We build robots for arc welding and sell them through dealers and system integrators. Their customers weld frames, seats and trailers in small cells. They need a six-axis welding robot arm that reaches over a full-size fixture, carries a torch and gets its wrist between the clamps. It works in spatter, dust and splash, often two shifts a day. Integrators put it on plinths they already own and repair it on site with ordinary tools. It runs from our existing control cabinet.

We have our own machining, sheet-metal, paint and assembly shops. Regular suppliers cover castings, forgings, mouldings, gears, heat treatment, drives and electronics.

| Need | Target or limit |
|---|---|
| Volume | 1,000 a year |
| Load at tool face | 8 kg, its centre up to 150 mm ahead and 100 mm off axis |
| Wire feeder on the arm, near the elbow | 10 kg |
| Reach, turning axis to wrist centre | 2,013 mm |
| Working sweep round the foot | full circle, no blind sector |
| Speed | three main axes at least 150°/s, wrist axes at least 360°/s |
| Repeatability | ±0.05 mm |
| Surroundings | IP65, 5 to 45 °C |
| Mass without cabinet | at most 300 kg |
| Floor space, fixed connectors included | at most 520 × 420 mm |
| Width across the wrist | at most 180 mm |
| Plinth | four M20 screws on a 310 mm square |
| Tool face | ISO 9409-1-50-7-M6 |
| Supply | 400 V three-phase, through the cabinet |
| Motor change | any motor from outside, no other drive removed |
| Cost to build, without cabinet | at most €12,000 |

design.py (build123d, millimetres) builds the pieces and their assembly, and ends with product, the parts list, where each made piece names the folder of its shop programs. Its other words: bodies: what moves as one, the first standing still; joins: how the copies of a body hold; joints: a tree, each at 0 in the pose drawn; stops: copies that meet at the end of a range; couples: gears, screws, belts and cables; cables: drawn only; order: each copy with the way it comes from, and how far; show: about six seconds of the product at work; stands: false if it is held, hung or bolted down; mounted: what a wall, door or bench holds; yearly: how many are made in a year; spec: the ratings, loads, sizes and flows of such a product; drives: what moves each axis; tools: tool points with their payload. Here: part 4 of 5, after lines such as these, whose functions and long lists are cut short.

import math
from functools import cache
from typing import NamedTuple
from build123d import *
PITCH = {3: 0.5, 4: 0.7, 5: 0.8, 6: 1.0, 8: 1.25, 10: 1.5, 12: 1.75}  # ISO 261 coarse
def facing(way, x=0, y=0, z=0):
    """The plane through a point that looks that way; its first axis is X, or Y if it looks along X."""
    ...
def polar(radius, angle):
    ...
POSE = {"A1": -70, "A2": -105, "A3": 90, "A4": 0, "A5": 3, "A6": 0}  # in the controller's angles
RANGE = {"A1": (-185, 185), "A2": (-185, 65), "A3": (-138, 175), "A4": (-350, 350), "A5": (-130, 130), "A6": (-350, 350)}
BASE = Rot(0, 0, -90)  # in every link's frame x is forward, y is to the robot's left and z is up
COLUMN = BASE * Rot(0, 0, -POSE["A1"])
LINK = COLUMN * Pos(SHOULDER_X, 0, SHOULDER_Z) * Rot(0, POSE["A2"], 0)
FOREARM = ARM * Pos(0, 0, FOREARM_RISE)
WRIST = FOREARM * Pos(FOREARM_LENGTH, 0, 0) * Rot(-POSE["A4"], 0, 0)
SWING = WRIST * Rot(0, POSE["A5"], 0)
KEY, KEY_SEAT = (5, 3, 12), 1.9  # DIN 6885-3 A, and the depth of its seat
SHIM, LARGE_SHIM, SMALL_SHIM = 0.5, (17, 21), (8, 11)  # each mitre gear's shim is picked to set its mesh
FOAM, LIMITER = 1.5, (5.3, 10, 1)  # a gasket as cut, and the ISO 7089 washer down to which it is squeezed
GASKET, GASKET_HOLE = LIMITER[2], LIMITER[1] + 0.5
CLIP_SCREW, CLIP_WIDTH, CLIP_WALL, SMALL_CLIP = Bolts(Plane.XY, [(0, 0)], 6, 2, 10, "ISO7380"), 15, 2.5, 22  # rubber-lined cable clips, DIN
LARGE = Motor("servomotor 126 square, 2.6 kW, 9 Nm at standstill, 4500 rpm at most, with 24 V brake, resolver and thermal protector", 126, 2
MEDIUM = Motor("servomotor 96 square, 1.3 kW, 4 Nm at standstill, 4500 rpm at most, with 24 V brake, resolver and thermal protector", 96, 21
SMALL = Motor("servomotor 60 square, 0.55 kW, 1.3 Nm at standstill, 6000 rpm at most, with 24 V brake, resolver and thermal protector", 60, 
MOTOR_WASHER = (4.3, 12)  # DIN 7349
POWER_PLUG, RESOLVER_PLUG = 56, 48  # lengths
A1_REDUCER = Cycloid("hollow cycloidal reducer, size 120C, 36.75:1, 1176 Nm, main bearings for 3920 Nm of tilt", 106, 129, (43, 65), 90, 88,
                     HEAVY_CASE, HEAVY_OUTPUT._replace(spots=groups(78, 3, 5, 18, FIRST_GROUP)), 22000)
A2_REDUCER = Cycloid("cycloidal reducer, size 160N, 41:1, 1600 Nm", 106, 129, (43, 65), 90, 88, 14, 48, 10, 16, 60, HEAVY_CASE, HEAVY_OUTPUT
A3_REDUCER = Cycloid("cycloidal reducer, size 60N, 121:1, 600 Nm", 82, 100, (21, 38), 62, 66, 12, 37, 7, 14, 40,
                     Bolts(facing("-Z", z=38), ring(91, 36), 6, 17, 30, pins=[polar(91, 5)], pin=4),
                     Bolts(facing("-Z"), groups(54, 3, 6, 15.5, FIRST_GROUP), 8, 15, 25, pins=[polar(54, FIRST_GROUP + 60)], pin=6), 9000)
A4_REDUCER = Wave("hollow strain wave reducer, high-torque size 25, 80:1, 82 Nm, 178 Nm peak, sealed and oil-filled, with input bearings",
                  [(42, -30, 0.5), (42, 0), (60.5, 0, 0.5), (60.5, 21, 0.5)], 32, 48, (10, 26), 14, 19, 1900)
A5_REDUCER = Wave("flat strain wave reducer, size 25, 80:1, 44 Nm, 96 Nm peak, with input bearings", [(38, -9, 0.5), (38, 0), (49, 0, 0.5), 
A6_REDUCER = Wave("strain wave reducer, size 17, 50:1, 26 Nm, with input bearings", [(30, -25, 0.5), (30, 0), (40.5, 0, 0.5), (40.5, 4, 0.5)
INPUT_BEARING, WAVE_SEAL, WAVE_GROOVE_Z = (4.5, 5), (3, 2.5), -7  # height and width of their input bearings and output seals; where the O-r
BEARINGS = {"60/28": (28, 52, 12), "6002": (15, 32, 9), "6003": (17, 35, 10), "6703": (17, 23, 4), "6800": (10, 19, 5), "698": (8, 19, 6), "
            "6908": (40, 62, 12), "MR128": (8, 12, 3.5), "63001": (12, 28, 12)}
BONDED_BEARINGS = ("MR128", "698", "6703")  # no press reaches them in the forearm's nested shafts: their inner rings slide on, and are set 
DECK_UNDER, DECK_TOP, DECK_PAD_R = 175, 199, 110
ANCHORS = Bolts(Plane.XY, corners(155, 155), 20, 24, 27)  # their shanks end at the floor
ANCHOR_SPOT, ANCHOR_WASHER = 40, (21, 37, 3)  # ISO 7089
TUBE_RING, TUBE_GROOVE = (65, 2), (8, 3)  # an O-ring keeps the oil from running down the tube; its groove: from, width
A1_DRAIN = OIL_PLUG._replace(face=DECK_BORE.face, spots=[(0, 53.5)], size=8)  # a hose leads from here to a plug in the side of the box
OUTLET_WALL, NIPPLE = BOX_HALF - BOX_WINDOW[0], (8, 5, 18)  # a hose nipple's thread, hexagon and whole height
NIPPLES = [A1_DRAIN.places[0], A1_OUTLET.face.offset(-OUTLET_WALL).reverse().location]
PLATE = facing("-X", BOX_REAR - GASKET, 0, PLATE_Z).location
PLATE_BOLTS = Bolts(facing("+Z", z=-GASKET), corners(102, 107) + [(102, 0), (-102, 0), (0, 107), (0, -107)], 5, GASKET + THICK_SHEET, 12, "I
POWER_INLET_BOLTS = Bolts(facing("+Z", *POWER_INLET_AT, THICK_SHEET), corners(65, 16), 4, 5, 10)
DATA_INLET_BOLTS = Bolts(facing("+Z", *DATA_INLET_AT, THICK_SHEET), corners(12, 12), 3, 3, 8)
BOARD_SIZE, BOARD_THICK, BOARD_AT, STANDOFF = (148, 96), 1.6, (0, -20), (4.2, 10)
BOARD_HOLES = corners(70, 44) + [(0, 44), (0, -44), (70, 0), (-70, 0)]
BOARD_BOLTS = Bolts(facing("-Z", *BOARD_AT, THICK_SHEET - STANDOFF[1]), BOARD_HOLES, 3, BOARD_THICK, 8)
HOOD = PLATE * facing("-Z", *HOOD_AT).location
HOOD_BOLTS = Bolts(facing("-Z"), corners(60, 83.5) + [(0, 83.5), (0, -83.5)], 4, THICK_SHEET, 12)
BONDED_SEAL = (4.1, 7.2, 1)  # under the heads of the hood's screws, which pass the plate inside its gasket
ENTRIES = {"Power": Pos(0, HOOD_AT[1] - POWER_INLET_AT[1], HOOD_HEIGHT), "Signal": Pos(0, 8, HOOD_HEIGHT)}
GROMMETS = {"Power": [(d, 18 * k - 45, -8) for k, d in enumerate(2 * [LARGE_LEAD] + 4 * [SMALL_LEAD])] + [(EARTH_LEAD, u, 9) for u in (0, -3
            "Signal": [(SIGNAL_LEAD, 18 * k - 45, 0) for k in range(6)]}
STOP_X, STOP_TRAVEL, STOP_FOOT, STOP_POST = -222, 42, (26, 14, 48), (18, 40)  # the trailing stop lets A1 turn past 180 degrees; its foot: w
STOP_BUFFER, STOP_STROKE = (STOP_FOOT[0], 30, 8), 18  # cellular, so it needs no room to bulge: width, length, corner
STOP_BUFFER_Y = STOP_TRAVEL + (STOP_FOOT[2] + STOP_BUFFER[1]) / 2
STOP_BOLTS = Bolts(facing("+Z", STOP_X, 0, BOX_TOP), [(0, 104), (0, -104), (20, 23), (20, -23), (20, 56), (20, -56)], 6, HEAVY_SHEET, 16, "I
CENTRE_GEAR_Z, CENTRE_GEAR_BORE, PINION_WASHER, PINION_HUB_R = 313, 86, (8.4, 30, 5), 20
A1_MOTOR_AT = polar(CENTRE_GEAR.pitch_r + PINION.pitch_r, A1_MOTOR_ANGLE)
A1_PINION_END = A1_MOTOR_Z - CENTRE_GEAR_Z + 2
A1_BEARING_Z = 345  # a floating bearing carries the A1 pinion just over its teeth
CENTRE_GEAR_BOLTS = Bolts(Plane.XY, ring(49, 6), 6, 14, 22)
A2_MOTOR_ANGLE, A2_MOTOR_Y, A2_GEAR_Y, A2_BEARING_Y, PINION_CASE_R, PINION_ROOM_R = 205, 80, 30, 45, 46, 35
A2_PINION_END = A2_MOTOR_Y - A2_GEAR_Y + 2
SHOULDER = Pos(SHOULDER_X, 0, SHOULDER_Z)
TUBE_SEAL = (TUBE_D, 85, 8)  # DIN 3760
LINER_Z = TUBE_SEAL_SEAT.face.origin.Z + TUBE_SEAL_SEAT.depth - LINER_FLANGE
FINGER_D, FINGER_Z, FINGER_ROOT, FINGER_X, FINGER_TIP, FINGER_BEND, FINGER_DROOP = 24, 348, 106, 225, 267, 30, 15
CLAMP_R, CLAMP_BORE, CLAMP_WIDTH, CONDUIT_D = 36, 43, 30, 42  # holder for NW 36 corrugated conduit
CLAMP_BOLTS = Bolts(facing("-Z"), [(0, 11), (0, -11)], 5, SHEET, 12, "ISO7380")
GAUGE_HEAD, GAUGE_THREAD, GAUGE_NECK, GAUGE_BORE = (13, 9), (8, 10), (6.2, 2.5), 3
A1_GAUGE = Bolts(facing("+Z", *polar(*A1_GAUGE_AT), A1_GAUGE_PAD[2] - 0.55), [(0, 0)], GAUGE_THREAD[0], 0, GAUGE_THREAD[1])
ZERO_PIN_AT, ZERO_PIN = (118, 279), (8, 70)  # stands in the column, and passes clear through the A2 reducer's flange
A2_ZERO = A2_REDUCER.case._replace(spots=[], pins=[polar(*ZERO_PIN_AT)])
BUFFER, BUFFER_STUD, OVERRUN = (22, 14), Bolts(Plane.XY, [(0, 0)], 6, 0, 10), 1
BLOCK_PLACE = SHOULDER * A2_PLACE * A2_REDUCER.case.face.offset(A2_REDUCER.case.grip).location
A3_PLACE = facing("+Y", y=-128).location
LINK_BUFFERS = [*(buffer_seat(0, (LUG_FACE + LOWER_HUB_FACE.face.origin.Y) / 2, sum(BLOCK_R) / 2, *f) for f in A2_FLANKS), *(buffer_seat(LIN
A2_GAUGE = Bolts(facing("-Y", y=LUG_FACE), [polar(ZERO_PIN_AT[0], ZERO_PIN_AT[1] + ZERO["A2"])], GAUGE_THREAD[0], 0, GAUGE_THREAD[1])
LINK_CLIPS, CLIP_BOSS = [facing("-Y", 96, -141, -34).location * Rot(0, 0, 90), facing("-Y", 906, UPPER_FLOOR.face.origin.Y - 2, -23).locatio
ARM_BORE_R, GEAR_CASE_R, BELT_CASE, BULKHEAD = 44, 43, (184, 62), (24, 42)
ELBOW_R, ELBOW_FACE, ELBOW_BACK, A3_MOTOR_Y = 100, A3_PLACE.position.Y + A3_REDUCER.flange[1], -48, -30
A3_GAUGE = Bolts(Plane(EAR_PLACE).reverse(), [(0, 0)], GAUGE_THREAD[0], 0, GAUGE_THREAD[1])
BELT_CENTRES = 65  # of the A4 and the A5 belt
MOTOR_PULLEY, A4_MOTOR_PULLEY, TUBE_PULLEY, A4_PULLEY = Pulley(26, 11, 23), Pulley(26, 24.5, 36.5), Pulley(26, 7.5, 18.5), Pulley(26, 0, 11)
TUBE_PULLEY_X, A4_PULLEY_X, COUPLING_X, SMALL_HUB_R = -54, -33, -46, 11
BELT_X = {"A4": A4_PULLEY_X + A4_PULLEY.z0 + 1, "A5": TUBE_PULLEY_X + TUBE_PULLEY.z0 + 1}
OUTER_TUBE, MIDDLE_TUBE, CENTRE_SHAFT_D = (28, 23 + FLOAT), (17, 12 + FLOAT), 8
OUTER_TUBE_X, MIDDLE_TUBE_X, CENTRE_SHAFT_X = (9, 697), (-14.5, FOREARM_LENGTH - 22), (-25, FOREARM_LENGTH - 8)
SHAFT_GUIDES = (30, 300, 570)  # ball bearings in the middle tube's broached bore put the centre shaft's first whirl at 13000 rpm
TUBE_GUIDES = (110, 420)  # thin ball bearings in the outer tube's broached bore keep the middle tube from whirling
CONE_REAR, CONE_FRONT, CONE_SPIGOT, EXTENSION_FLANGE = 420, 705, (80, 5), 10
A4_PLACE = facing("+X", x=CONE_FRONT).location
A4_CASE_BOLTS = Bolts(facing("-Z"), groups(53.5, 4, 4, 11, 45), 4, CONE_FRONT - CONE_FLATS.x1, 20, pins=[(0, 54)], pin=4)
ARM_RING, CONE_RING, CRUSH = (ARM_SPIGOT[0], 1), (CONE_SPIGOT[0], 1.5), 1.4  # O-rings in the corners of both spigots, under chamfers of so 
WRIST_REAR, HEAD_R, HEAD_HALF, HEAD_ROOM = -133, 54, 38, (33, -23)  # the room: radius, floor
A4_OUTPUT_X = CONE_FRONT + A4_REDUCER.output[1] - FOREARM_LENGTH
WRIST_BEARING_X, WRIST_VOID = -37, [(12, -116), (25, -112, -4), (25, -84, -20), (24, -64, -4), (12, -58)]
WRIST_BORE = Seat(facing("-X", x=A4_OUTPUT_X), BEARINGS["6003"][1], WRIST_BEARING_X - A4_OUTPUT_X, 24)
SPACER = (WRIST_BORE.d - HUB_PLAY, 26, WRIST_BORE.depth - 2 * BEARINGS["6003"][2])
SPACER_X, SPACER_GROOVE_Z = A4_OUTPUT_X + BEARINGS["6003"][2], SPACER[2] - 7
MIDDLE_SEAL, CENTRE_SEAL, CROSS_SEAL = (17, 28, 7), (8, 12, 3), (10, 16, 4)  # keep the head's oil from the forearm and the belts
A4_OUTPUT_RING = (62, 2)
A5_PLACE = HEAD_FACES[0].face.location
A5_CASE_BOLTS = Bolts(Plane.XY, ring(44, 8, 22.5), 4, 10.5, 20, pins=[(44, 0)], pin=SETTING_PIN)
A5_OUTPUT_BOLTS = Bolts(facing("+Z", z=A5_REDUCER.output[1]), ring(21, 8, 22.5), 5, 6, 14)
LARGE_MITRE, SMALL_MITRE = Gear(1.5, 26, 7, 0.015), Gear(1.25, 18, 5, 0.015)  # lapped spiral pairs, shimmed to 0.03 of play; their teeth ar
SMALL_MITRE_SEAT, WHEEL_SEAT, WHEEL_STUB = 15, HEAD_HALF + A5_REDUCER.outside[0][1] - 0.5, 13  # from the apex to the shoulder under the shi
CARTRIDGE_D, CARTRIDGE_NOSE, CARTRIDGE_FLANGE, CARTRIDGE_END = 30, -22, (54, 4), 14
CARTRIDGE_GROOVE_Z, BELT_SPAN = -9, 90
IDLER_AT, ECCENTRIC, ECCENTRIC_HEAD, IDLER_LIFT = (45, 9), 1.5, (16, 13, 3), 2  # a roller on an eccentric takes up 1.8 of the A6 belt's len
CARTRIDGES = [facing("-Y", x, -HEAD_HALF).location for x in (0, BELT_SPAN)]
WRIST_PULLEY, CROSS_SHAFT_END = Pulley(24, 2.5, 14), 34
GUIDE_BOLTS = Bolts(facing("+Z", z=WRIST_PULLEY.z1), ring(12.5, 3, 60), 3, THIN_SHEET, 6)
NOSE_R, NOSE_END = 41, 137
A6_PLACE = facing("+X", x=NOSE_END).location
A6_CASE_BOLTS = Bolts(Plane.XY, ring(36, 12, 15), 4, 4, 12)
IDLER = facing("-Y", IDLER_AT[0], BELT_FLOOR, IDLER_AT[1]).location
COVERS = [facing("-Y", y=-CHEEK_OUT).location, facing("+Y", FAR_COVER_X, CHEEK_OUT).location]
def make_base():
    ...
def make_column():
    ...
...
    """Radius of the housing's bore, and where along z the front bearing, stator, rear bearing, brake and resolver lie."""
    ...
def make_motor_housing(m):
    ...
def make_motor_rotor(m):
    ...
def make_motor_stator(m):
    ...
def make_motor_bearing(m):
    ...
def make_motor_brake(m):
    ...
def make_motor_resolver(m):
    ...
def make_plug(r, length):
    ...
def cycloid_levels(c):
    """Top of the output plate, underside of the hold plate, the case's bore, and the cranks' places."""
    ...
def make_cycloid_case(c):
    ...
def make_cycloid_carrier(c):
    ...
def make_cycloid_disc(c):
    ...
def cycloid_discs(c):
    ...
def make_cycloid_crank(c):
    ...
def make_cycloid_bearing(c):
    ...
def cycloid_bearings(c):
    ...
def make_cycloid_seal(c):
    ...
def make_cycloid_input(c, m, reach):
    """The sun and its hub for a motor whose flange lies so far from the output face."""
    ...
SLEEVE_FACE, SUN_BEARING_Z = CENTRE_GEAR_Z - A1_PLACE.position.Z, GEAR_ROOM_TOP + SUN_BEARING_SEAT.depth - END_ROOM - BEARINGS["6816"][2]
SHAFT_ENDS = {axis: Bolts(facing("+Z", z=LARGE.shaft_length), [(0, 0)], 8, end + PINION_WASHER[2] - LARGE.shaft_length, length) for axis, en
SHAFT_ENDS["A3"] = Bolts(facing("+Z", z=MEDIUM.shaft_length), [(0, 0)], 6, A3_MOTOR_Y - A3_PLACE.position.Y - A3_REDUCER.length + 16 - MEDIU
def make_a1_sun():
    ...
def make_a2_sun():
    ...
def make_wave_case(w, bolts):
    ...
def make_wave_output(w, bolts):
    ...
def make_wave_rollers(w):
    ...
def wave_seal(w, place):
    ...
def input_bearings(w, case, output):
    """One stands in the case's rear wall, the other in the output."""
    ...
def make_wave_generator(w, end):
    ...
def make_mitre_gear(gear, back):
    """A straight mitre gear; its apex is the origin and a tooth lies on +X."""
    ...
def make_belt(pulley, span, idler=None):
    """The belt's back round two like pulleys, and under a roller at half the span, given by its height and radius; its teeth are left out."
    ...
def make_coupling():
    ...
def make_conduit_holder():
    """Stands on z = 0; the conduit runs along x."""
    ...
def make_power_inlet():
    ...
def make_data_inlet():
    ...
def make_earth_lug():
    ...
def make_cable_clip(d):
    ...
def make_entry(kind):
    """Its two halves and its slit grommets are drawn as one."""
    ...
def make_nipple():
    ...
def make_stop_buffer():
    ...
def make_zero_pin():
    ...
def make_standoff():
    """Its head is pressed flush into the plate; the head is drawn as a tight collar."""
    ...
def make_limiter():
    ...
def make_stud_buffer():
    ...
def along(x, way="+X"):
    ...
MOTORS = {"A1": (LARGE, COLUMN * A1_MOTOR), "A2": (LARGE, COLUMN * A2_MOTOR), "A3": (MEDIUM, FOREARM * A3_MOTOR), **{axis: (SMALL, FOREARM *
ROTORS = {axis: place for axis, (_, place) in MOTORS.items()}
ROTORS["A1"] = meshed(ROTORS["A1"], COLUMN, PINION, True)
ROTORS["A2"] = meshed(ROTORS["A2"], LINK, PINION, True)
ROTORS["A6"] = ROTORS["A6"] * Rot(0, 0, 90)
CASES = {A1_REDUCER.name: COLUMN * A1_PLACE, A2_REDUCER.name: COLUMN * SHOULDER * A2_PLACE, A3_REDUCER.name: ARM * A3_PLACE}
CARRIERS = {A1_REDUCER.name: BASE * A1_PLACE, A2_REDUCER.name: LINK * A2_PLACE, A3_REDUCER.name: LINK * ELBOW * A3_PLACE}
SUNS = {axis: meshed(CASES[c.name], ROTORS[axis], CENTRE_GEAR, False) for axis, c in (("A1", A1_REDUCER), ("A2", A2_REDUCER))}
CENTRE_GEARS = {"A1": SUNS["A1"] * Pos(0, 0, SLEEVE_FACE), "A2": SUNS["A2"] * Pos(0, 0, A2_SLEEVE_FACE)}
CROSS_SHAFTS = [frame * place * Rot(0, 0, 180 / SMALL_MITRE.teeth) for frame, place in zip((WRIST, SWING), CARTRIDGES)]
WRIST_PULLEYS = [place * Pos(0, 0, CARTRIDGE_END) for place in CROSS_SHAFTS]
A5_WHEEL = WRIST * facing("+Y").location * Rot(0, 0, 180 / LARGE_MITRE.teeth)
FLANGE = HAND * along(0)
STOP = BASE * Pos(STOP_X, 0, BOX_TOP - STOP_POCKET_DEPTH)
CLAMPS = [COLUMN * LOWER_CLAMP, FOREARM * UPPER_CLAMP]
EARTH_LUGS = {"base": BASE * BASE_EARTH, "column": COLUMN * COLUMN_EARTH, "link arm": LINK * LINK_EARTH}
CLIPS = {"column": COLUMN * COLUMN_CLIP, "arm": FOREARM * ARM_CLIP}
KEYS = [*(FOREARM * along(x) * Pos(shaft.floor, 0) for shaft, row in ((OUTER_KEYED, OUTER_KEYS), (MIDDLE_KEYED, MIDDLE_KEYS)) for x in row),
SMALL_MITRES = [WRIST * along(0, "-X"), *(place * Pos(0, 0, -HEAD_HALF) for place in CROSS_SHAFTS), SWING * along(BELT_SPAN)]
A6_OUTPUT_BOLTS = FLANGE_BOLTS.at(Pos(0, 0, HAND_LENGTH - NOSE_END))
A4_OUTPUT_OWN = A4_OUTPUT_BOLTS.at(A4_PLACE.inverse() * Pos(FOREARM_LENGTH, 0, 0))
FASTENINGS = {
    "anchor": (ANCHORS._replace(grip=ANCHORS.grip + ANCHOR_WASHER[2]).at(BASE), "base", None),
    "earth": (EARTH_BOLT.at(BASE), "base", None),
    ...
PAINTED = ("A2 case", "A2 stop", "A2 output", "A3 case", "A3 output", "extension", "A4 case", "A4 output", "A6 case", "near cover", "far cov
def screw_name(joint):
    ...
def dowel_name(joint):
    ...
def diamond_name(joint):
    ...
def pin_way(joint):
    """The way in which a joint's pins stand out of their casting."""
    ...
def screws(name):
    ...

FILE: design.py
def dowels(name):
    return [place * Pos(0, 0, -1.5 * b.pin) * make_dowel(b.pin, 3 * b.pin) for joint, (b, *_) in FASTENINGS.items() if dowel_name(joint) == name for place in b.pin_places[:-1]]


def diamond_pins(name):
    outward = lambda b: Vector(b.pins[-1]) - Vector(b.dowels[0] if b.dowels else (0, 0))
    return [b.face.location * Plane(b.pins[-1], outward(b), pin_way(joint)).location * make_diamond_pin(b.pin) for joint, (b, *_) in FASTENINGS.items() if diamond_name(joint) == name]


def in_motors(m, piece, places=(Pos(),)):
    return [place * inside * piece for kind, place in MOTORS.values() if kind is m for inside in places]


def motor_bearings(m):
    _, front, _, rear, *_ = motor_room(m)
    return in_motors(m, make_motor_bearing(m), (Pos(), Pos(0, 0, rear[0] - front[0])))


def motor_seals(m):
    return in_motors(m, make_o_ring(m.o_ring, m.cord), [Pos(0, 0, -0.38 * m.cord)])


def case_seal(c):
    return CASES[c.name] * Pos(0, 0, c.flange[1] - 0.95) * make_o_ring(2 * c.body_r + 2, 2.5)


def output_seal(c):
    return CARRIERS[c.name] * Pos(0, 0, 0.95) * make_o_ring(2 * c.seal_r, 2.5)


# Each ball bearing: its place, and the body and the seat of its outer and of its inner ring; a ring without a seat floats, or is a roller.
# The A1 and A2 suns are located in their reducers, whose bearings for them are drawn as plain journals, simplified; the bearings pressed on their far ends float in the column.
# The two tubes are located at the wrist and float at the rear, so that the aluminium forearm can grow.
BALL_BEARINGS = {
    "6816": [(COLUMN * Pos(0, 0, SUN_BEARING_Z), "column", None, "A1 sun", "A1 sun-1")],
    "6908": [(COLUMN * Pos(*A1_MOTOR_AT, A1_BEARING_Z), "column", None, "A1 rotor", "A1 pinion-1")],
    "6002": [(COLUMN * SHOULDER * facing("+Y", y=A2_BEARING_Y).location, "column", None, "A2 sun", "A2 sun-1")],
    "60/28": [(FOREARM * along(BULKHEAD[0]), "arm", None, "A4 tube", "Outer tube-1")],
    "6703": [(FOREARM * along(x), "A4 tube", None, "A5 tube", "Middle tube-1") for x in TUBE_GUIDES],
    "6003": [(WRIST * along(x), "wrist", "Wrist body-1", "A5 tube", "Middle tube-1") for x in (SPACER_X + SPACER[2], A4_OUTPUT_X)],
    "MR128": [(FOREARM * along(x), "A5 tube", None, "A6 rotor", "Centre shaft-1") for x in SHAFT_GUIDES],
    "698": [(WRIST * along(-SMALL_MITRE_SEAT, "-X"), "A5 tube", "A5 mitre pinion-1", "A6 rotor", "Centre shaft-1")],
    "6806": [(WRIST * CARTRIDGES[0] * Pos(0, 0, SUPPORT_Z), "swing", None, "wrist", "Cartridge-1"), (FOREARM * along(TUBE_PULLEY_X), "arm", None, "A5 tube", "Tube pulley-1")],
    "63001": [(SWING * IDLER * Pos(0, 0, IDLER_LIFT), "idler", None, "swing", "Eccentric-1")],
    "6800": [(place * Pos(0, 0, z), body, f"Cartridge-{k}", shaft, f"Cross shaft-{k}") for k, place, body, shaft in zip((1, 2), CROSS_SHAFTS, ("wrist", "swing"), ("rear cross shaft", "front cross shaft"))
             for z in (CARTRIDGE_NOSE, CARTRIDGE_END - CROSS_BEARING)],
}


def rings(name, outer):
    return [place * make_bearing_ring(name, outer) for place, *_ in BALL_BEARINGS[name]]


if __name__ == "__main__":
    assembly = Compound(children=[
        BASE * make_base(),  # Base-1
        *[BASE * place * Pos(0, 0, ANCHORS.grip) * make_ring(ANCHOR_WASHER[0] / 2, ANCHOR_WASHER[1] / 2, 0, ANCHOR_WASHER[2]) for place in ANCHORS.places],  # Anchor washer
        BASE * PLATE * PLATE_BOLTS.face.location * make_plate_gasket(),  # Plate gasket-1
        BASE * PLATE * make_connector_plate(),  # Connector plate-1
        *[place * make_limiter() for joint in ("plate", "near cover", "far cover") for place in FASTENINGS[joint][0].places],  # Limiter
        *[BASE * PLATE * place * make_standoff() for place in BOARD_BOLTS.places],  # Standoff
        BASE * PLATE * BOARD_BOLTS.face.location * make_resolver_board(),  # Resolver board-1
        BASE * HOOD * Pos(0, 0, GASKET - FOAM) * make_hood_gasket(),  # Hood gasket-1
        BASE * HOOD * make_board_hood(),  # Board hood-1
        *[BASE * HOOD * place * Pos(0, 0, HOOD_BOLTS.grip) * make_ring(BONDED_SEAL[0] / 2, BONDED_SEAL[1] / 2, 0, BONDED_SEAL[2]) for place in HOOD_BOLTS.places],  # Bonded seal
        BASE * HOOD * ENTRIES["Power"] * make_entry("Power"),  # Power entry-1
        BASE * HOOD * ENTRIES["Signal"] * make_entry("Signal"),  # Signal entry-1
        *[BASE * place * make_nipple() for place in NIPPLES],  # Hose nipple
        BASE * PLATE * POWER_INLET_BOLTS.face.location * make_power_inlet(),  # Power inlet-1
        BASE * PLATE * DATA_INLET_BOLTS.face.location * make_data_inlet(),  # Data inlet-1
        STOP * make_stop_slider(),  # Stop slider-1
        *[STOP * Pos(0, way * STOP_BUFFER_Y) * make_stop_buffer() for way in (1, -1)],  # Stop buffer
        BASE * STOP_BOLTS.face.location * make_stop_cover(),  # Stop cover-1
        BASE * Pos(0, 0, DECK_UNDER) * make_cable_tube(),  # Cable tube-1
        BASE * Pos(0, 0, DECK_UNDER + TUBE_GROOVE[0] + TUBE_GROOVE[1] / 2) * make_o_ring(*TUBE_RING),  # Tube ring-1
        *[place * make_earth_lug() for place in EARTH_LUGS.values()],  # Earth lug
        *[LINK * place * make_cable_clip(CONDUIT_D) for place in LINK_CLIPS],  # Conduit clip
        *[CLIPS[body] * make_cable_clip(SMALL_CLIP) for body in ("column", "arm")],  # Small clip
        COLUMN * make_column(),  # Column-1
        COLUMN * Pos(0, 0, LINER_Z) * make_cable_liner(),  # Cable liner-1
        COLUMN * facing("-Z", z=LINER_Z).location * make_lip_seal(*TUBE_SEAL[:2], 0, TUBE_SEAL[2]),  # Tube seal-1
        COLUMN * BLOCK_PLACE * make_shoulder_stop(),  # Shoulder stop-1
        CASES[A2_REDUCER.name] * A2_ZERO.pin_places[0] * Pos(0, 0, -1.5 * A2_ZERO.pin) * make_zero_pin(),  # Zero pin-1
        SUNS["A1"] * make_a1_sun(),  # A1 sun-1
        SUNS["A2"] * make_a2_sun(),  # A2 sun-1
        *[place * make_centre_gear() for place in CENTRE_GEARS.values()],  # Centre gear
        ROTORS["A1"] * make_a1_pinion(),  # A1 pinion-1
        ROTORS["A2"] * make_a2_pinion(),  # A2 pinion-1
        *[ROTORS[axis] * Pos(0, 0, end) * make_ring(PINION_WASHER[0] / 2, PINION_WASHER[1] / 2, 0, PINION_WASHER[2]) for axis, end in zip(SUNS, (A1_PINION_END, A2_PINION_END))],  # Pinion washer
        COLUMN * Pos(FINGER_ROOT, 0, FINGER_Z) * make_stop_finger(),  # Stop finger-1
        COLUMN * LOWER_BRACKET_PLACE * make_lower_bracket(),  # Lower bracket-1
        FOREARM * UPPER_BRACKET_PLACE * make_upper_bracket(),  # Upper bracket-1
        *[place * make_conduit_holder() for place in CLAMPS],  # Conduit holder
        *[frame * b.places[0] * make_gauge_cartridge() for frame, b in ((COLUMN, A1_GAUGE), (LINK, A2_GAUGE), (FOREARM, A3_GAUGE))],  # Gauge cartridge
        CASES[A1_REDUCER.name] * make_cycloid_case(A1_REDUCER),  # A1 reducer case-1
        CASES[A1_REDUCER.name] * make_cycloid_seal(A1_REDUCER),  # A1 reducer seal-1
        *[CASES[A1_REDUCER.name] * place * make_cycloid_bearing(A1_REDUCER) for place in cycloid_bearings(A1_REDUCER)],  # A1 main bearing
        CARRIERS[A1_REDUCER.name] * make_cycloid_carrier(A1_REDUCER),  # A1 carrier-1
        *[CARRIERS[A1_REDUCER.name] * place * make_cycloid_disc(A1_REDUCER) for place in cycloid_discs(A1_REDUCER)],  # A1 cycloid disc
        *[CARRIERS[A1_REDUCER.name] * Pos(u, v) * make_cycloid_crank(A1_REDUCER) for u, v in cycloid_levels(A1_REDUCER)[3]],  # A1 crank
        CASES[A2_REDUCER.name] * make_cycloid_case(A2_REDUCER),  # A2 reducer case-1
        CASES[A2_REDUCER.name] * make_cycloid_seal(A2_REDUCER),  # A2 reducer seal-1
        *[CASES[A2_REDUCER.name] * place * make_cycloid_bearing(A2_REDUCER) for place in cycloid_bearings(A2_REDUCER)],  # A2 main bearing
        CARRIERS[A2_REDUCER.name] * make_cycloid_carrier(A2_REDUCER),  # A2 carrier-1
        *[CARRIERS[A2_REDUCER.name] * place * make_cycloid_disc(A2_REDUCER) for place in cycloid_discs(A2_REDUCER)],  # A2 cycloid disc
        *[CARRIERS[A2_REDUCER.name] * Pos(u, v) * make_cycloid_crank(A2_REDUCER) for u, v in cycloid_levels(A2_REDUCER)[3]],  # A2 crank
        CASES[A3_REDUCER.name] * make_cycloid_case(A3_REDUCER),  # A3 reducer case-1
        CASES[A3_REDUCER.name] * make_cycloid_seal(A3_REDUCER),  # A3 reducer seal-1
        *[CASES[A3_REDUCER.name] * place * make_cycloid_bearing(A3_REDUCER) for place in cycloid_bearings(A3_REDUCER)],  # A3 main bearing
        CARRIERS[A3_REDUCER.name] * make_cycloid_carrier(A3_REDUCER),  # A3 carrier-1
        *[CARRIERS[A3_REDUCER.name] * place * make_cycloid_disc(A3_REDUCER) for place in cycloid_discs(A3_REDUCER)],  # A3 cycloid disc
        *[CARRIERS[A3_REDUCER.name] * Pos(u, v) * make_cycloid_crank(A3_REDUCER) for u, v in cycloid_levels(A3_REDUCER)[3]],  # A3 crank

        ROTORS["A3"] * Pos(0, 0, A3_MOTOR_Y - A3_PLACE.position.Y) * Rot(180, 0, 0) * make_cycloid_input(A3_REDUCER, MEDIUM, A3_MOTOR_Y - A3_PLACE.position.Y),  # A3 sun-1
        *[case_seal(c) for c in (A1_REDUCER, A2_REDUCER)],  # Large case seal
        *[output_seal(c) for c in (A1_REDUCER, A2_REDUCER)],  # Large output seal
        case_seal(A3_REDUCER),  # Small case seal-1
        output_seal(A3_REDUCER),  # Small output seal-1
        *in_motors(LARGE, make_motor_housing(LARGE)),  # Large motor housing
        *in_motors(LARGE, make_motor_stator(LARGE)),  # Large motor stator
        *in_motors(LARGE, make_motor_brake(LARGE)),  # Large motor brake
        *in_motors(LARGE, make_motor_resolver(LARGE)),  # Large motor resolver
        *motor_bearings(LARGE),  # Large motor bearing
        *[ROTORS[axis] * make_motor_rotor(LARGE) for axis in MOTORS if MOTORS[axis][0] is LARGE],  # Large motor rotor
        *motor_seals(LARGE),  # Large motor seal
        *in_motors(MEDIUM, make_motor_housing(MEDIUM)),  # Medium motor housing
        *in_motors(MEDIUM, make_motor_stator(MEDIUM)),  # Medium motor stator
        *in_motors(MEDIUM, make_motor_brake(MEDIUM)),  # Medium motor brake
        *in_motors(MEDIUM, make_motor_resolver(MEDIUM)),  # Medium motor resolver
        *motor_bearings(MEDIUM),  # Medium motor bearing
        *[ROTORS[axis] * make_motor_rotor(MEDIUM) for axis in MOTORS if MOTORS[axis][0] is MEDIUM],  # Medium motor rotor
        *motor_seals(MEDIUM),  # Medium motor seal
        *in_motors(SMALL, make_motor_housing(SMALL)),  # Small motor housing
        *in_motors(SMALL, make_motor_stator(SMALL)),  # Small motor stator
        *in_motors(SMALL, make_motor_brake(SMALL)),  # Small motor brake
        *in_motors(SMALL, make_motor_resolver(SMALL)),  # Small motor resolver
        *motor_bearings(SMALL),  # Small motor bearing
        *[ROTORS[axis] * make_motor_rotor(SMALL) for axis in MOTORS if MOTORS[axis][0] is SMALL],  # Small motor rotor
        *motor_seals(SMALL),  # Small motor seal
        *in_motors(SMALL, make_ring(MOTOR_WASHER[0] / 2, MOTOR_WASHER[1] / 2, 0, SMALL.washer), [place * Pos(0, 0, SMALL.flange) for place in SMALL.bolts.places]),  # Motor washer
        *[place * m.sockets[0] * make_plug(12, POWER_PLUG) for m, place in MOTORS.values()],  # Power plug
        *[place * m.sockets[1] * make_plug(10.5, RESOLVER_PLUG) for m, place in MOTORS.values()],  # Resolver plug
        LINK * make_link_arm(),  # Link arm-1
        *[LINK * b.places[0] * make_stud_buffer() for b in LINK_BUFFERS[:2]],  # Shoulder buffer
        *[LINK * b.places[0] * make_stud_buffer() for b in LINK_BUFFERS[2:]],  # Elbow buffer
        FOREARM * make_arm_housing(),  # Arm housing-1
        FOREARM * MOTOR_PLATE_PLACE * make_motor_plate(),  # Motor plate-1
        FOREARM * EXTENSION_PLACE * make_extension(),  # Extension-1
        FOREARM * CONE_PLACE * make_forearm_cone(),  # Forearm cone-1
        FOREARM * MOTOR_PLATE_PLACE * Pos(0, 0, GASKET - FOAM) * make_motor_gasket(),  # Motor gasket-1
        FOREARM * EXTENSION_PLACE * corner_ring(*ARM_RING),  # Arm ring-1
        FOREARM * along(CONE_REAR, "-X") * corner_ring(*CONE_RING),  # Cone ring-1
        ROTORS["A4"] * make_a4_motor_pulley(),  # A4 motor pulley-1
        FOREARM * along(A4_PULLEY_X) * make_a4_pulley(),  # A4 pulley-1
        FOREARM * along(BELT_X["A4"]) * make_belt(A4_PULLEY, BELT_CENTRES),  # A4 belt-1
        *[place * make_key() for place in KEYS],  # Key
        FOREARM * along(OUTER_TUBE_X[0]) * make_outer_tube(),  # Outer tube-1
        ROTORS["A5"] * make_motor_pulley(),  # Motor pulley-1
        FOREARM * along(TUBE_PULLEY_X) * make_tube_pulley(),  # Tube pulley-1
        FOREARM * along(BELT_X["A5"]) * Rot(0, 0, 180) * make_belt(TUBE_PULLEY, BELT_CENTRES),  # A5 belt-1
        FOREARM * along(MIDDLE_TUBE_X[0]) * make_middle_tube(),  # Middle tube-1
        FOREARM * along(COUPLING_X) * make_coupling(),  # Coupling-1
        FOREARM * along(CENTRE_SHAFT_X[0]) * make_centre_shaft(),  # Centre shaft-1
        FOREARM * along(MIDDLE_TUBE_X[1] - CENTRE_SEAL[2] - 0.5) * make_lip_seal(CENTRE_SEAL[0], MIDDLE_TUBE[1], 0, CENTRE_SEAL[2]),  # Centre seal-1
        FOREARM * A4_PLACE * make_wave_case(A4_REDUCER, A4_CASE_BOLTS),  # A4 circular spline-1
        FOREARM * A4_PLACE * make_wave_rollers(A4_REDUCER),  # A4 crossed rollers-1
        FOREARM * A4_PLACE * make_wave_output(A4_REDUCER, A4_OUTPUT_OWN),  # A4 flexspline-1
        FOREARM * A4_PLACE * make_wave_generator(A4_REDUCER, -34),  # A4 wave generator-1
        wave_seal(A4_REDUCER, FOREARM * A4_PLACE),  # A4 reducer seal-1
        *input_bearings(A4_REDUCER, FOREARM * A4_PLACE, FOREARM * A4_PLACE),  # A4 input bearing
        FOREARM * A4_PLACE * spigot_ring(2 * A4_REDUCER.outside[0][0], WAVE_GROOVE_Z),  # A4 case ring-1
        WRIST * along(A4_OUTPUT_X - 0.38 * A4_OUTPUT_RING[1]) * make_o_ring(*A4_OUTPUT_RING),  # A4 output ring-1
        WRIST * make_wrist_body(),  # Wrist body-1
        WRIST * along(SPACER_X) * make_bearing_spacer(),  # Bearing spacer-1
        WRIST * along(SPACER_X) * spigot_ring(WRIST_BORE.d, SPACER_GROOVE_Z),  # Spacer ring-1
        WRIST * along(SPACER_X + MIDDLE_SEAL_Z) * make_lip_seal(*MIDDLE_SEAL[:2], 0, MIDDLE_SEAL[2]),  # Middle seal-1
        WRIST * along(0, "-X") * make_mitre_gear(LARGE_MITRE, -WRIST_BEARING_X - SHIM),  # A5 mitre pinion-1
        A5_WHEEL * make_mitre_gear(LARGE_MITRE, WHEEL_SEAT - SHIM),  # A5 mitre wheel-1
        *[place * make_shim(LARGE_SHIM) for place in (WRIST * along(WRIST_BEARING_X), A5_WHEEL * Pos(0, 0, WHEEL_SEAT - SHIM))],  # Large shim
        WRIST * A5_PLACE * make_wave_case(A5_REDUCER, A5_CASE_BOLTS),  # A5 circular spline-1
        WRIST * A5_PLACE * make_wave_rollers(A5_REDUCER),  # A5 crossed rollers-1
        SWING * A5_PLACE * make_wave_output(A5_REDUCER, A5_OUTPUT_BOLTS),  # A5 flexspline-1
        A5_WHEEL * Pos(0, 0, HEAD_HALF) * make_wave_generator(A5_REDUCER, WHEEL_SEAT - HEAD_HALF),  # A5 wave generator-1
        wave_seal(A5_REDUCER, WRIST * A5_PLACE),  # A5 reducer seal-1
        *input_bearings(A5_REDUCER, WRIST * A5_PLACE, SWING * A5_PLACE),  # A5 input bearing
        WRIST * A5_PLACE * spigot_ring(2 * A5_REDUCER.outside[0][0], WAVE_GROOVE_Z),  # A5 case ring-1
        *[frame * place * make_cartridge() for frame, place in zip((WRIST, SWING), CARTRIDGES)],  # Cartridge
        *[place * make_cross_shaft() for place in CROSS_SHAFTS],  # Cross shaft
        *[place * spigot_ring(CARTRIDGE_D, CARTRIDGE_GROOVE_Z) for place in CROSS_SHAFTS],  # Cartridge ring
        *[place * facing("-Z", z=CROSS_SEAL_Z + CROSS_SEAL[2]).location * make_lip_seal(*CROSS_SEAL[:2], 0, CROSS_SEAL[2]) for place in CROSS_SHAFTS],  # Cross seal
        *[place * make_mitre_gear(SMALL_MITRE, SMALL_MITRE_SEAT - SHIM) for place in SMALL_MITRES],  # A6 mitre gear
        *[place * Pos(0, 0, SMALL_MITRE_SEAT - SHIM) * make_shim(SMALL_SHIM) for place in SMALL_MITRES],  # Small shim
        *[place * make_wrist_pulley() for place in WRIST_PULLEYS],  # Wrist pulley
        *[place * GUIDE_BOLTS.face.location * make_belt_guide() for place in WRIST_PULLEYS],  # Belt guide
        SWING * CARTRIDGES[0] * Pos(0, 0, CARTRIDGE_END + WRIST_PULLEY.z0 + 1) * make_belt(WRIST_PULLEY, BELT_SPAN, (IDLER_AT[1], BEARINGS["63001"][1] / 2)),  # A6 belt-1
        SWING * IDLER * make_eccentric(),  # Eccentric-1
        SWING * make_swing_housing(),  # Swing housing-1
        SWING * make_cheek(),  # Cheek-1
        *[SWING * place * make_cover_gasket() for place in COVERS],  # Cover gasket
        *[SWING * place * Pos(0, 0, GASKET) * make_side_cover() for place in COVERS],  # Side cover
        SWING * A6_PLACE * make_wave_case(A6_REDUCER, A6_CASE_BOLTS),  # A6 circular spline-1
        SWING * A6_PLACE * make_wave_rollers(A6_REDUCER),  # A6 crossed rollers-1
        SWING * A6_PLACE * make_wave_output(A6_REDUCER, A6_OUTPUT_BOLTS),  # A6 flexspline-1
        SWING * A6_PLACE * make_wave_generator(A6_REDUCER, BELT_SPAN + SMALL_MITRE_SEAT - NOSE_END),  # A6 wave generator-1
        wave_seal(A6_REDUCER, SWING * A6_PLACE),  # A6 reducer seal-1
        *input_bearings(A6_REDUCER, SWING * A6_PLACE, SWING * A6_PLACE),  # A6 input bearing
        SWING * A6_PLACE * spigot_ring(2 * A6_REDUCER.outside[0][0], WAVE_GROOVE_Z),  # A6 case ring-1
        FLANGE * make_tool_flange(),  # Tool flange-1
        *rings("6816", True),  # Bearing 6816 outer
        *rings("6816", False),  # Bearing 6816 inner
        *rings("6908", True),  # Bearing 6908 outer
        *rings("6908", False),  # Bearing 6908 inner
        *rings("6002", True),  # Bearing 6002 outer
        *rings("6002", False),  # Bearing 6002 inner
        *rings("60/28", True),  # Bearing 60/28 outer
        *rings("60/28", False),  # Bearing 60/28 inner
        *rings("6703", True),  # Bearing 6703 outer
        *rings("6703", False),  # Bearing 6703 inner
        *rings("6003", True),  # Bearing 6003 outer
        *rings("6003", False),  # Bearing 6003 inner
        *rings("MR128", True),  # Bearing MR128 outer
        *rings("MR128", False),  # Bearing MR128 inner
        *rings("698", True),  # Bearing 698 outer
        *rings("698", False),  # Bearing 698 inner
        *rings("6806", True),  # Bearing 6806 outer
        *rings("6806", False),  # Bearing 6806 inner
        *rings("63001", True),  # Bearing 63001 outer
        *rings("63001", False),  # Bearing 63001 inner
        *rings("6800", True),  # Bearing 6800 outer
        *rings("6800", False),  # Bearing 6800 inner
        *screws("Anchor screw"),  # Anchor screw
        *screws("Button screw M5x12"),  # Button screw M5x12
        *screws("Button screw M5x25"),  # Button screw M5x25
        *screws("Button screw M6x6"),  # Button screw M6x6
        *screws("Button screw M6x10"),  # Button screw M6x10
        *screws("Cap screw M3x6"),  # Cap screw M3x6
        *screws("Cap screw M3x8"),  # Cap screw M3x8
        *screws("Cap screw M4x10"),  # Cap screw M4x10
        *screws("Cap screw M4x12"),  # Cap screw M4x12
        *screws("Cap screw M4x16"),  # Cap screw M4x16
        *screws("Cap screw M4x20"),  # Cap screw M4x20
        *screws("Cap screw M5x14"),  # Cap screw M5x14
        *screws("Cap screw M5x16"),  # Cap screw M5x16
        *screws("Cap screw M5x20"),  # Cap screw M5x20
        *screws("Cap screw M5x22"),  # Cap screw M5x22
        *screws("Cap screw M5x25"),  # Cap screw M5x25
        *screws("Cap screw M6x16"),  # Cap screw M6x16
        *screws("Cap screw M6x20"),  # Cap screw M6x20
        *screws("Cap screw M6x22"),  # Cap screw M6x22
        *screws("Cap screw M8x20"),  # Cap screw M8x20
        *screws("Cap screw M8x25"),  # Cap screw M8x25
        *screws("Cap screw M8x100"),  # Cap screw M8x100
        *screws("Cap screw M10x35"),  # Cap screw M10x35
        *screws("Cap screw M10x40"),  # Cap screw M10x40
        *screws("Cap screw M12x110"),  # Cap screw M12x110
        *screws("Countersunk screw M4x12"),  # Countersunk screw M4x12
        *screws("Countersunk screw M6x16"),  # Countersunk screw M6x16
        *screws("Painted screw M4x12"),  # Painted screw M4x12
        *screws("Painted screw M4x20"),  # Painted screw M4x20
        *screws("Painted screw M5x14"),  # Painted screw M5x14
        *screws("Painted screw M5x16"),  # Painted screw M5x16
        *screws("Painted screw M5x22"),  # Painted screw M5x22
        *screws("Painted screw M6x30"),  # Painted screw M6x30
        *screws("Painted screw M8x25"),  # Painted screw M8x25
        *screws("Painted screw M10x35"),  # Painted screw M10x35
        *screws("Painted screw M10x40"),  # Painted screw M10x40
        *screws("Painted screw M10x90"),  # Painted screw M10x90
        *screws("Set screw M3x5"),  # Set screw M3x5
        *screws("Set screw M3x6"),  # Set screw M3x6
        *screws("Set screw M4x5"),  # Set screw M4x5
        *screws("Set screw M8x10"),  # Set screw M8x10
        *screws("Set screw M8x40"),  # Set screw M8x40
        *screws("Set screw M10x10"),  # Set screw M10x10
        *dowels("Dowel 4x12"),  # Dowel 4x12
        *diamond_pins("Diamond pin 4x12"),  # Diamond pin 4x12
        *diamond_pins("Diamond pin 6x18"),  # Diamond pin 6x18
        *diamond_pins("Diamond pin 8x24"),  # Diamond pin 8x24
    ])

# ---------------------------------------------------------------- the product

ORANGE, BLACK = "#ec6b1b paint", "#2a2b2d paint"
CYCLOIDS, WAVES = {"A1": A1_REDUCER, "A2": A2_REDUCER, "A3": A3_REDUCER}, {"A4": A4_REDUCER, "A5": A5_REDUCER, "A6": A6_REDUCER}
FRAME_SIZES = {LARGE.name: "Large", MEDIUM.name: "Medium", SMALL.name: "Small"}


def point(frame, x=0, y=0, z=0):
    return [round(v, 3) for v in (frame * Pos(x, y, z)).position]


def way(frame, x=0, y=0, z=0):
    return [round(v, 6) for v in ((frame * Pos(x, y, z)).position - frame.position).normalized()]


def several(name, *numbers):
    return [f"{name}-{k}" for k in numbers]


def threads(bolts, depth=None):
    return [{"male": False, "d": bolts.size, "pitch": PITCH[bolts.size], "from": point(p), "to": point(p, z=-(depth or bolts.thread))} for p in bolts.places]


def stud(d, pitch, z0, z1, male=True, frame=Pos()):
    return {"male": male, "d": d, "pitch": pitch, "from": point(frame, z=z0), "to": point(frame, z=z1)}


def made(name, material, finish, **more):
    return {name: {"folder": name.lower().replace(" ", "_"), "material": material, "finish": finish, **more}}


def bought(name, what, finish="steel", material="steel", **more):
    return {name: {"bought": what, "finish": finish, "material": material, **more}}


def numbered(joint, name_of, spots):
    """The copies of one joint among all of their name."""
    before = list(FASTENINGS)[:list(FASTENINGS).index(joint)]
    first = sum(len(spots(FASTENINGS[j][0])) for j in before if name_of(j) == name_of(joint))
    return several(name_of(joint), *range(first + 1, first + 1 + len(spots(FASTENINGS[joint][0]))))


def screws_of(joint):
    return numbered(joint, screw_name, lambda b: b.spots)


def pins_of(joint):
    return numbered(joint, dowel_name, lambda b: b.dowels) + numbered(joint, diamond_name, lambda b: b.diamonds)


def motor_parts(axis):
    """The fixed copies of an axis's motor, its housing first; its rotor; its O-ring."""
    m = MOTORS[axis][0]
    size, k = FRAME_SIZES[m.name], [a for a in MOTORS if MOTORS[a][0] is m].index(axis) + 1
    fixed = [f"{size} motor {part}-{k}" for part in ("housing", "stator", "brake", "resolver")] + several(f"{size} motor bearing", 2 * k - 1, 2 * k)
    return fixed, f"{size} motor rotor-{k}", f"{size} motor seal-{k}"


def plugs_of(axis):
    return [f"{kind} plug-{axis[1]}" for kind in ("Power", "Resolver")]


def case_parts(axis):
    if axis in WAVES:
        return [f"{axis} circular spline-1", f"{axis} crossed rollers-1", f"{axis} reducer seal-1", f"{axis} input bearing-1"]
    return [f"{axis} reducer case-1", f"{axis} reducer seal-1", *several(f"{axis} main bearing", 1, 2)]


def output_parts(axis):
    return [f"{axis} input bearing-2", f"{axis} flexspline-1"] if axis in WAVES else [f"{axis} carrier-1", *several(f"{axis} cycloid disc", 1, 2), *several(f"{axis} crank", 1, 2, 3)]


def input_part(axis):
    return f"{axis} wave generator-1" if axis in WAVES else f"{axis} sun-1"


def bearing(name, k=1):
    return [f"Bearing {name} outer-{k}", f"Bearing {name} inner-{k}"]


pieces = {
    **made("Base", "ductile iron", BLACK), **made("Column", "ductile iron", ORANGE),
    **{k: v for name in ("Link arm", "Arm housing", "Extension", "Forearm cone", "Wrist body", "Swing housing") for k, v in made(name, "aluminium A356", ORANGE).items()},
    **made("Cheek", "aluminium 6061-T6", ORANGE), **made("Motor plate", "aluminium 6061-T6", ORANGE), **made("Side cover", "aluminium A380", ORANGE),
    **{k: v for name in ("Cover gasket", "Plate gasket", "Hood gasket", "Motor gasket") for k, v in made(name, "foam", "black rubber").items()},  # closed-cell nitrile
    **made("Connector plate", "mild steel S235", BLACK), **made("Resolver board", "FR4", "green plastic"), **made("Board hood", "aluminium 6061-T6", "aluminium"), **made("Stop cover", "mild steel S235", "zinc steel"),
    **made("Lower bracket", "steel DC01", "zinc steel"), **made("Upper bracket", "steel DC01", "zinc steel"),
    **made("Stop slider", "alloy steel 42CrMo4", "zinc steel"), **made("Stop finger", "alloy steel 42CrMo4", BLACK), **made("Cable tube", "mild steel S235", "blackened steel"),
    **{k: v for name in ("Centre gear", "A1 pinion", "A2 pinion") for k, v in made(name, "alloy steel 42CrMo4", "steel").items()},
    **{k: v for name in ("Motor pulley", "A4 motor pulley", "Tube pulley", "A4 pulley", "Wrist pulley", "Bearing spacer") for k, v in made(name, "aluminium 6061-T6", "aluminium").items()},
    **made("Outer tube", "structural steel S355", "steel"), **made("Middle tube", "structural steel S355", "steel"), **made("Centre shaft", "hardened shaft steel", "steel"),
    **made("Cable liner", "acetal (POM)", "black plastic"), **made("Shoulder stop", "steel C45", ORANGE), **made("Eccentric", "steel C45", "steel"), **made("Belt guide", "aluminium 5052-H32", "aluminium"),
    **made("Cartridge", "steel C45", "steel"), **made("Cross shaft", "alloy steel 42CrMo4", "steel"), **made("Tool flange", "alloy steel 42CrMo4", "steel"),
    **made("Gauge cartridge", "stainless steel 303", "stainless steel", threads=[stud(GAUGE_THREAD[0], PITCH[GAUGE_THREAD[0]], -GAUGE_NECK[1], -GAUGE_THREAD[1])]),
    "Anchor washer": {"bought": "ISO7089 M20"}, "Limiter": {"bought": "ISO7089 M5"},
    **{name: {"bought": "ORING {:g}x{:g}".format(*size)} for name, size in (
        ("Tube ring", TUBE_RING), ("Arm ring", ARM_RING), ("Cone ring", CONE_RING), ("A4 output ring", A4_OUTPUT_RING), ("Spacer ring", ring_size(WRIST_BORE.d)), ("Cartridge ring", ring_size(CARTRIDGE_D)),
        *((f"{axis} case ring", ring_size(2 * w.outside[0][0])) for axis, w in WAVES.items()))},
    **{k: v for name, size, grams in (("Middle seal", MIDDLE_SEAL, 6), ("Centre seal", CENTRE_SEAL, 1), ("Cross seal", CROSS_SEAL, 2))
       for k, v in bought(name, "radial shaft seal {} x {} x {} FKM".format(*size), "black rubber", "rubber FKM", grams=grams).items()},
    **{k: v for name, size in (("Large shim", LARGE_SHIM), ("Small shim", SMALL_SHIM)) for k, v in bought(name, "shim ring {} x {} x {}, in steps of 0.02".format(*size, SHIM)).items()},
    **{k: v for kind in ENTRIES for k, v in bought(f"{kind} entry", f"split cable entry frame, size 24, IP65, with gasket and {len(GROMMETS[kind])} slit grommets", "black plastic", "PA6", grams=130).items()},
    **bought("Bonded seal", "bonded sealing washer M4, {} x {} x {}, with nitrile lip".format(*BONDED_SEAL), "zinc steel"),
    **bought("Key", "parallel key DIN 6885-3 A {} x {} x {}".format(*KEY)),
    **bought("Zero pin", "hardened dowel pin {} m6 x {} with a 90 degree centre in its end".format(*ZERO_PIN)),
    **bought("Hose nipple", "hose nipple M8 for a 6 mm bore", "brass", "brass", grams=7, threads=[stud(A1_DRAIN.size, PITCH[A1_DRAIN.size], 0, -NIPPLE[0])]),
    **bought("Standoff", f"blind self-clinching standoff M3 x {STANDOFF[1]}", "zinc steel", threads=[stud(BOARD_BOLTS.size, PITCH[BOARD_BOLTS.size], 0, -BOARD_BOLTS.thread, False)]),
    **bought("Conduit clip", f"rubber-lined cable clip DIN 3016 {CONDUIT_D}/{CLIP_WIDTH}", "black rubber", grams=28), **bought("Small clip", f"rubber-lined cable clip DIN 3016 {SMALL_CLIP}/{CLIP_WIDTH}", "black rubber", grams=16),
    **bought("Earth lug", "ring lug M6 for 4 mm2, toothed", "zinc steel", "copper", grams=2),
    **bought("Pinion washer", "heavy washer 8.4 x 30 x 5", grams=25), **bought("Motor washer", "heavy washer DIN 7349 4.3 x 12 x 1.6", "zinc steel"),
    **bought("Power inlet", "Han 24 B bulkhead connector X30, 500 V 16 A, six motors and brakes", "grey paint", "aluminium", grams=380),
    **bought("Data inlet", "M23 flange socket X31, 24 V and data", "nickel", "brass", grams=45),
    **bought("Stop buffer", f"cellular polyurethane buffer {STOP_BUFFER[0]} x {STOP_FOOT[1]} x {STOP_BUFFER[1]}", "black rubber", "foam", grams=7),
    **{k: v for name in ("Shoulder buffer", "Elbow buffer") for k, v in bought(name, "polyurethane buffer 22 x 14 with M6 stud", ORANGE, "rubber", grams=12,
                                                                                threads=[stud(BUFFER_STUD.size, PITCH[BUFFER_STUD.size], 0, -BUFFER_STUD.length)]).items()},
    **bought("Tube seal", "radial shaft seal DIN 3760 68 x 85 x 8 FKM", "black rubber", "rubber FKM", grams=30),
    **bought("Conduit holder", "system holder for NW 36 corrugated conduit, with brass inserts", "black plastic", "PA6", grams=80, threads=threads(CLAMP_BOLTS)),
    **bought("Power plug", "M17 motor and brake plug, 630 V 14 A, keyed", "nickel", "brass", grams=70, threads=[stud(14, 1, 0, -8)]),
    **bought("Resolver plug", "M17 signal plug, 12 poles, keyed", "nickel", "brass", grams=50, threads=[stud(14, 1, 0, -8)]),
    **{k: v for name in ("A4 belt", "A5 belt") for k, v in bought(name, "toothed belt HTD 260-5M-9", "black rubber", "rubber", grams=9).items()},
    **bought("A6 belt", "toothed belt HTD 315-5M-9", "black rubber", "rubber", grams=10),
    **bought("Coupling", "servo coupling 20 x 30, bores 11 keyed and 8 with flat and set screw", "aluminium", "aluminium", grams=20, threads=threads(COUPLING_SET[0], 7)),
    **bought("A5 mitre pinion", "hardened and lapped mitre gear m1.5 z26, long hub, bore 17 with keyway", grams=60),
    **bought("A5 mitre wheel", "hardened and lapped mitre gear m1.5 z26, short hub, bore 17 with keyway", grams=50),
    **bought("A6 mitre gear", "hardened and lapped mitre gear m1.25 z18, bore 8 with flat", grams=12),
}
for size, c in (("Large", A2_REDUCER), ("Small", A3_REDUCER)):
    pieces[f"{size} case seal"] = {"bought": f"ORING {2 * c.body_r + 2}x2.5"}
    pieces[f"{size} output seal"] = {"bought": f"ORING {2 * c.seal_r}x2.5"}
for m in (LARGE, MEDIUM, SMALL):
    size = FRAME_SIZES[m.name]
    for part, share, finish, more in (("housing", 0.27, BLACK, [stud(14, 1, 0, -10, False, s) for s in m.sockets]), ("stator", 0.35, "copper", []), ("brake", 0.13, "blackened steel", []),
                                      ("resolver", 0.02, "brass", []), ("bearing", 0.006, "steel", []), ("rotor", 0.22, "steel", [] if m is SMALL else threads(SHAFT_ENDS["A1" if m is LARGE else "A3"]))):
        pieces |= bought(f"{size} motor {part}", m.name, finish, "aluminium" if part == "housing" else "steel", grams=round(share * m.grams), threads=more)
    pieces[f"{size} motor seal"] = {"bought": f"ORING {m.o_ring}x{m.cord}"}
for axis, c in CYCLOIDS.items():
    for part, share, finish, more in (("reducer case", 0.26, ORANGE, []), ("carrier", 0.31, "steel", threads(c.output)), ("cycloid disc", 0.14, "steel", []), ("crank", 0.015, "steel", []),
                                      ("main bearing", 0.025, "steel", []), ("sun", 0.055 if axis in SUNS else 0.02, "steel", threads(CENTRE_GEAR_BOLTS.at(SUNS[axis].inverse() * CENTRE_GEARS[axis])) if axis in SUNS else [])):
        pieces |= bought(f"{axis} {part}", c.name, finish, grams=round(share * c.grams), threads=more)
    pieces |= bought(f"{axis} reducer seal", c.name, "black rubber", "rubber FKM", grams=round(0.002 * c.grams))
for (axis, w), output in zip(WAVES.items(), (A4_OUTPUT_OWN, A5_OUTPUT_BOLTS, A6_OUTPUT_BOLTS)):
    for part, share, finish, more in (("circular spline", 0.535, "blackened steel" if axis == "A5" else ORANGE, threads(A4_CASE_BOLTS) if axis == "A4" else []), ("crossed rollers", 0.012, "steel", []),
                                      ("flexspline", 0.28, "steel", threads(output)), ("wave generator", 0.15, "steel", []), ("input bearing", 0.009, "steel", [])):
        pieces |= bought(f"{axis} {part}", w.name, finish, grams=round(share * w.grams), threads=more)
    pieces |= bought(f"{axis} reducer seal", w.name, "black rubber", "rubber FKM", grams=round(0.002 * w.grams))
SPECIAL_BEARINGS = {"6806": "sealed", "6816": "sealed", "6908": "open", "MR128": "shielded", "6703": "shielded", "60/28": "shielded", "63001": "sealed",
                    "6800": "shielded C3"}  # both rings of the 6800 are pressed, which a normal clearance would not bear
for name in BEARINGS:
    for part in ("outer", "inner"):
        pieces[f"Bearing {name} {part}"] = {"bought": f"{SPECIAL_BEARINGS[name]} ball bearing {name}", "finish": "steel", "material": "steel"} if name in SPECIAL_BEARINGS else {"bought": f"BEARING {name}"}
for joint, (b, *_) in FASTENINGS.items():
    pieces[screw_name(joint)] = {"bought": f"{b.head} M{b.size}x{b.length}", **({"finish": ORANGE} if joint in PAINTED else {})}
    if b.diamonds:
        pieces |= bought(diamond_name(joint), f"hardened diamond locating pin, head {b.pin} g6, shank {b.pin} m6, {3 * b.pin} long")
    if b.dowels:
        pieces[dowel_name(joint)] = {"bought": f"ISO2338 {b.pin}x{3 * b.pin}"}
pieces |= bought("Anchor screw", "anchor screw M20, zinc plated", "zinc steel")

bodies = {
    "base": ["Base-1", *output_parts("A1"), "Large output seal-1"],
    "stop": ["Stop slider-1"],
    "column": ["Column-1", "Cable liner-1", "Tube seal-1", "Stop finger-1", "Shoulder stop-1", "Zero pin-1", "Earth lug-2", "Small clip-1", "Lower bracket-1", "Conduit holder-1", "Gauge cartridge-1",
               *case_parts("A1"), *case_parts("A2"), *several("Large case seal", 1, 2)],
    "A1 sun": ["A1 sun-1", "Centre gear-1"], "A1 rotor": ["A1 pinion-1", "Pinion washer-1"], "A2 sun": ["A2 sun-1", "Centre gear-2"], "A2 rotor": ["A2 pinion-1", "Pinion washer-2"],
    "link arm": ["Link arm-1", "Earth lug-3", "Gauge cartridge-2", *several("Shoulder buffer", 1, 2), *several("Elbow buffer", 1, 2), *several("Conduit clip", 1, 2), *output_parts("A2"), *output_parts("A3"),
                 "Large output seal-2", "Small output seal-1"],
    "arm": ["Arm housing-1", "Small clip-2", "Motor plate-1", "Motor gasket-1", *several("Motor washer", *range(1, 13)), "Extension-1", "Forearm cone-1", "Arm ring-1", "Cone ring-1", "Upper bracket-1",
            "Conduit holder-2", "Gauge cartridge-3", "A4 belt-1", "A5 belt-1", "Small case seal-1", "A4 case ring-1", *case_parts("A3"), *case_parts("A4")],
    "A3 rotor": ["A3 sun-1"], "A4 rotor": ["A4 motor pulley-1"], "A5 rotor": ["Motor pulley-1"],
    "A4 tube": ["Outer tube-1", "A4 pulley-1", *several("Key", 1, 2), input_part("A4")],
    "wrist": ["Wrist body-1", "Bearing spacer-1", "Spacer ring-1", "Middle seal-1", "Cartridge-1", "Cartridge ring-1", "Cross seal-1", "A4 output ring-1", "A5 case ring-1", *output_parts("A4"), *case_parts("A5")],
    "A5 tube": ["Middle tube-1", "Tube pulley-1", "A5 mitre pinion-1", "Centre seal-1", *several("Key", 3, 4), "Large shim-1"],
    "A5 input": ["A5 mitre wheel-1", "Key-5", "Large shim-2", input_part("A5")],
    "swing": ["Swing housing-1", "Cheek-1", "Cartridge-2", "Cartridge ring-2", "Cross seal-2", "A6 belt-1", "Eccentric-1", *several("Side cover", 1, 2), *several("Cover gasket", 1, 2),
              *several("Limiter", 9, 10, 11, 12), "A6 case ring-1", *output_parts("A5"), *case_parts("A6")],
    "A6 rotor": ["Centre shaft-1", "Coupling-1", "A6 mitre gear-1", "Small shim-1"],
    "rear cross shaft": ["Cross shaft-1", "A6 mitre gear-2", "Small shim-2", "Wrist pulley-1", "Belt guide-1"],
    "front cross shaft": ["Cross shaft-2", "A6 mitre gear-3", "Small shim-3", "Wrist pulley-2", "Belt guide-2"],
    "idler": [],
    "A6 input": ["A6 mitre gear-4", "Small shim-4", input_part("A6")],
    "hand": ["Tool flange-1", *output_parts("A6")],
}
# The glue is contact adhesive under the buffers, and elsewhere retaining compound. Each hub in the wrist's drives carries its torque by a key or a flat, and the compound takes the play out.
KEYED_HUBS = [("A4 pulley-1", "Outer tube-1"), (input_part("A4"), "Outer tube-1"), ("Tube pulley-1", "Middle tube-1"), ("A5 mitre pinion-1", "Middle tube-1"), ("A5 mitre wheel-1", input_part("A5"))]
joins = [*([f"Standoff-{k + 1}", "Connector plate-1", "press"] for k in range(len(BOARD_HOLES))),
         *([f"Stop buffer-{k}", "Base-1", "glue"] for k in (1, 2)), ["Tube seal-1", "Column-1", "press"], ["Zero pin-1", "Column-1", "press"], ["Middle seal-1", "Bearing spacer-1", "press"], ["Centre seal-1", "Middle tube-1", "press"],
         *([f"Cross seal-{k}", f"Cartridge-{k}", "press"] for k in (1, 2)),
         *([piece, shaft, "glue"] for k, (hub, shaft) in enumerate(KEYED_HUBS, 1) for piece in (hub, f"Key-{k}")),
         *([f"A6 mitre gear-{k + 1}", shaft, "glue"] for k, shaft in enumerate(("Centre shaft-1", "Cross shaft-1", "Cross shaft-2", input_part("A6"))))]
for axis, (m, _) in MOTORS.items():
    fixed, rotor, seal = motor_parts(axis)
    bodies["column" if m is LARGE else "arm"] += [*fixed, seal, *plugs_of(axis)]
    bodies[f"{axis} rotor"].append(rotor)
for joint, (b, body, holder) in FASTENINGS.items():
    bodies[body] += screws_of(joint) + pins_of(joint)
    joins += [[pin, holder, "press"] for pin in pins_of(joint)]
for name, fitted in BALL_BEARINGS.items():
    for k, (_, outer_body, housing, inner_body, shaft) in enumerate(fitted, 1):
        outer, inner = bearing(name, k)
        bodies[outer_body].append(outer)
        bodies[inner_body].append(inner)
        joins += [[outer, housing, "press"]] * bool(housing) + [[inner, shaft, "glue" if name in BONDED_BEARINGS else "press"]] * bool(shaft)


def hinge(name, on, moves, frame, axis):
    limits = {"range": [end - POSE[name] for end in RANGE[name]]} if name in RANGE else {}
    return {"name": name, "type": "hinge", "on": on, "moves": moves, "at": point(frame), "axis": way(frame, *axis), **limits}


def spindle(name, on, frame, axis=(0, 0, 1)):
    return hinge(name, on, name, frame, axis)


def unit(follows, axis, ratio):
    return {"follows": follows, "drive": axis, "ratio": ratio, "between": [input_part(axis), output_parts(axis)[-1]], "unit": True}


def drive(axis, rated, peak, speed, *coupled):
    fixed, rotor, _ = motor_parts(axis)
    return {"joint": axis, "by": [fixed[1], rotor], "rated": rated, "peak": peak, "speed": speed, "brake": True, **({"with": coupled[0]} if coupled else {})}


def put(copies, frame=None, direction=(0, 0, 1), travel=60, **more):
    return {"put": [copies] if isinstance(copies, str) else copies, **({"from": way(frame, *direction), "travel": travel} if frame else {}), **more}


def screw_in(*joints):
    return [put(screws_of(joint), FASTENINGS[joint][0].face.location, travel=FASTENINGS[joint][0].length + 1) for joint in joints]


def press_pins(joint):
    """A joint's pins go into their casting before the piece that they locate comes."""
    b = FASTENINGS[joint][0]
    return put(pins_of(joint), b.face.location, pin_way(joint), 2 * b.pin)


def lay_in(joint, copies=None, lift=None):
    """Screws that are laid into four pockets from the side, and then run in."""
    b, copies = FASTENINGS[joint][0], copies or screws_of(joint)
    each, frame = len(copies) // 4, b.face.location
    return [put(copies[k * each:(k + 1) * each], path=[[(lift or b.length + 0.5) * v for v in way(frame, *UP)], [40 * v for v in way(frame, *polar(1, 45 + 90 * k))]]) for k in range(4)]


def group(name, *steps):
    return {"group": name, "steps": list(steps)}


def reducer(axis):
    """A cycloidal reducer's sun comes loose with it; the A3 sun goes in on its motor."""
    return put([*case_parts(axis), *output_parts(axis), *[input_part(axis)] * (axis in WAVES)])


def geared_sun(axis, name):
    """The sun stands on the press's table while its bearing goes on."""
    return group(f"{axis} sun", put(input_part(axis)), put(f"Centre gear-{axis[1]}", SUNS[axis]), *screw_in(f"{axis} gear"), put(bearing(name), SUNS[axis], UP, 15))
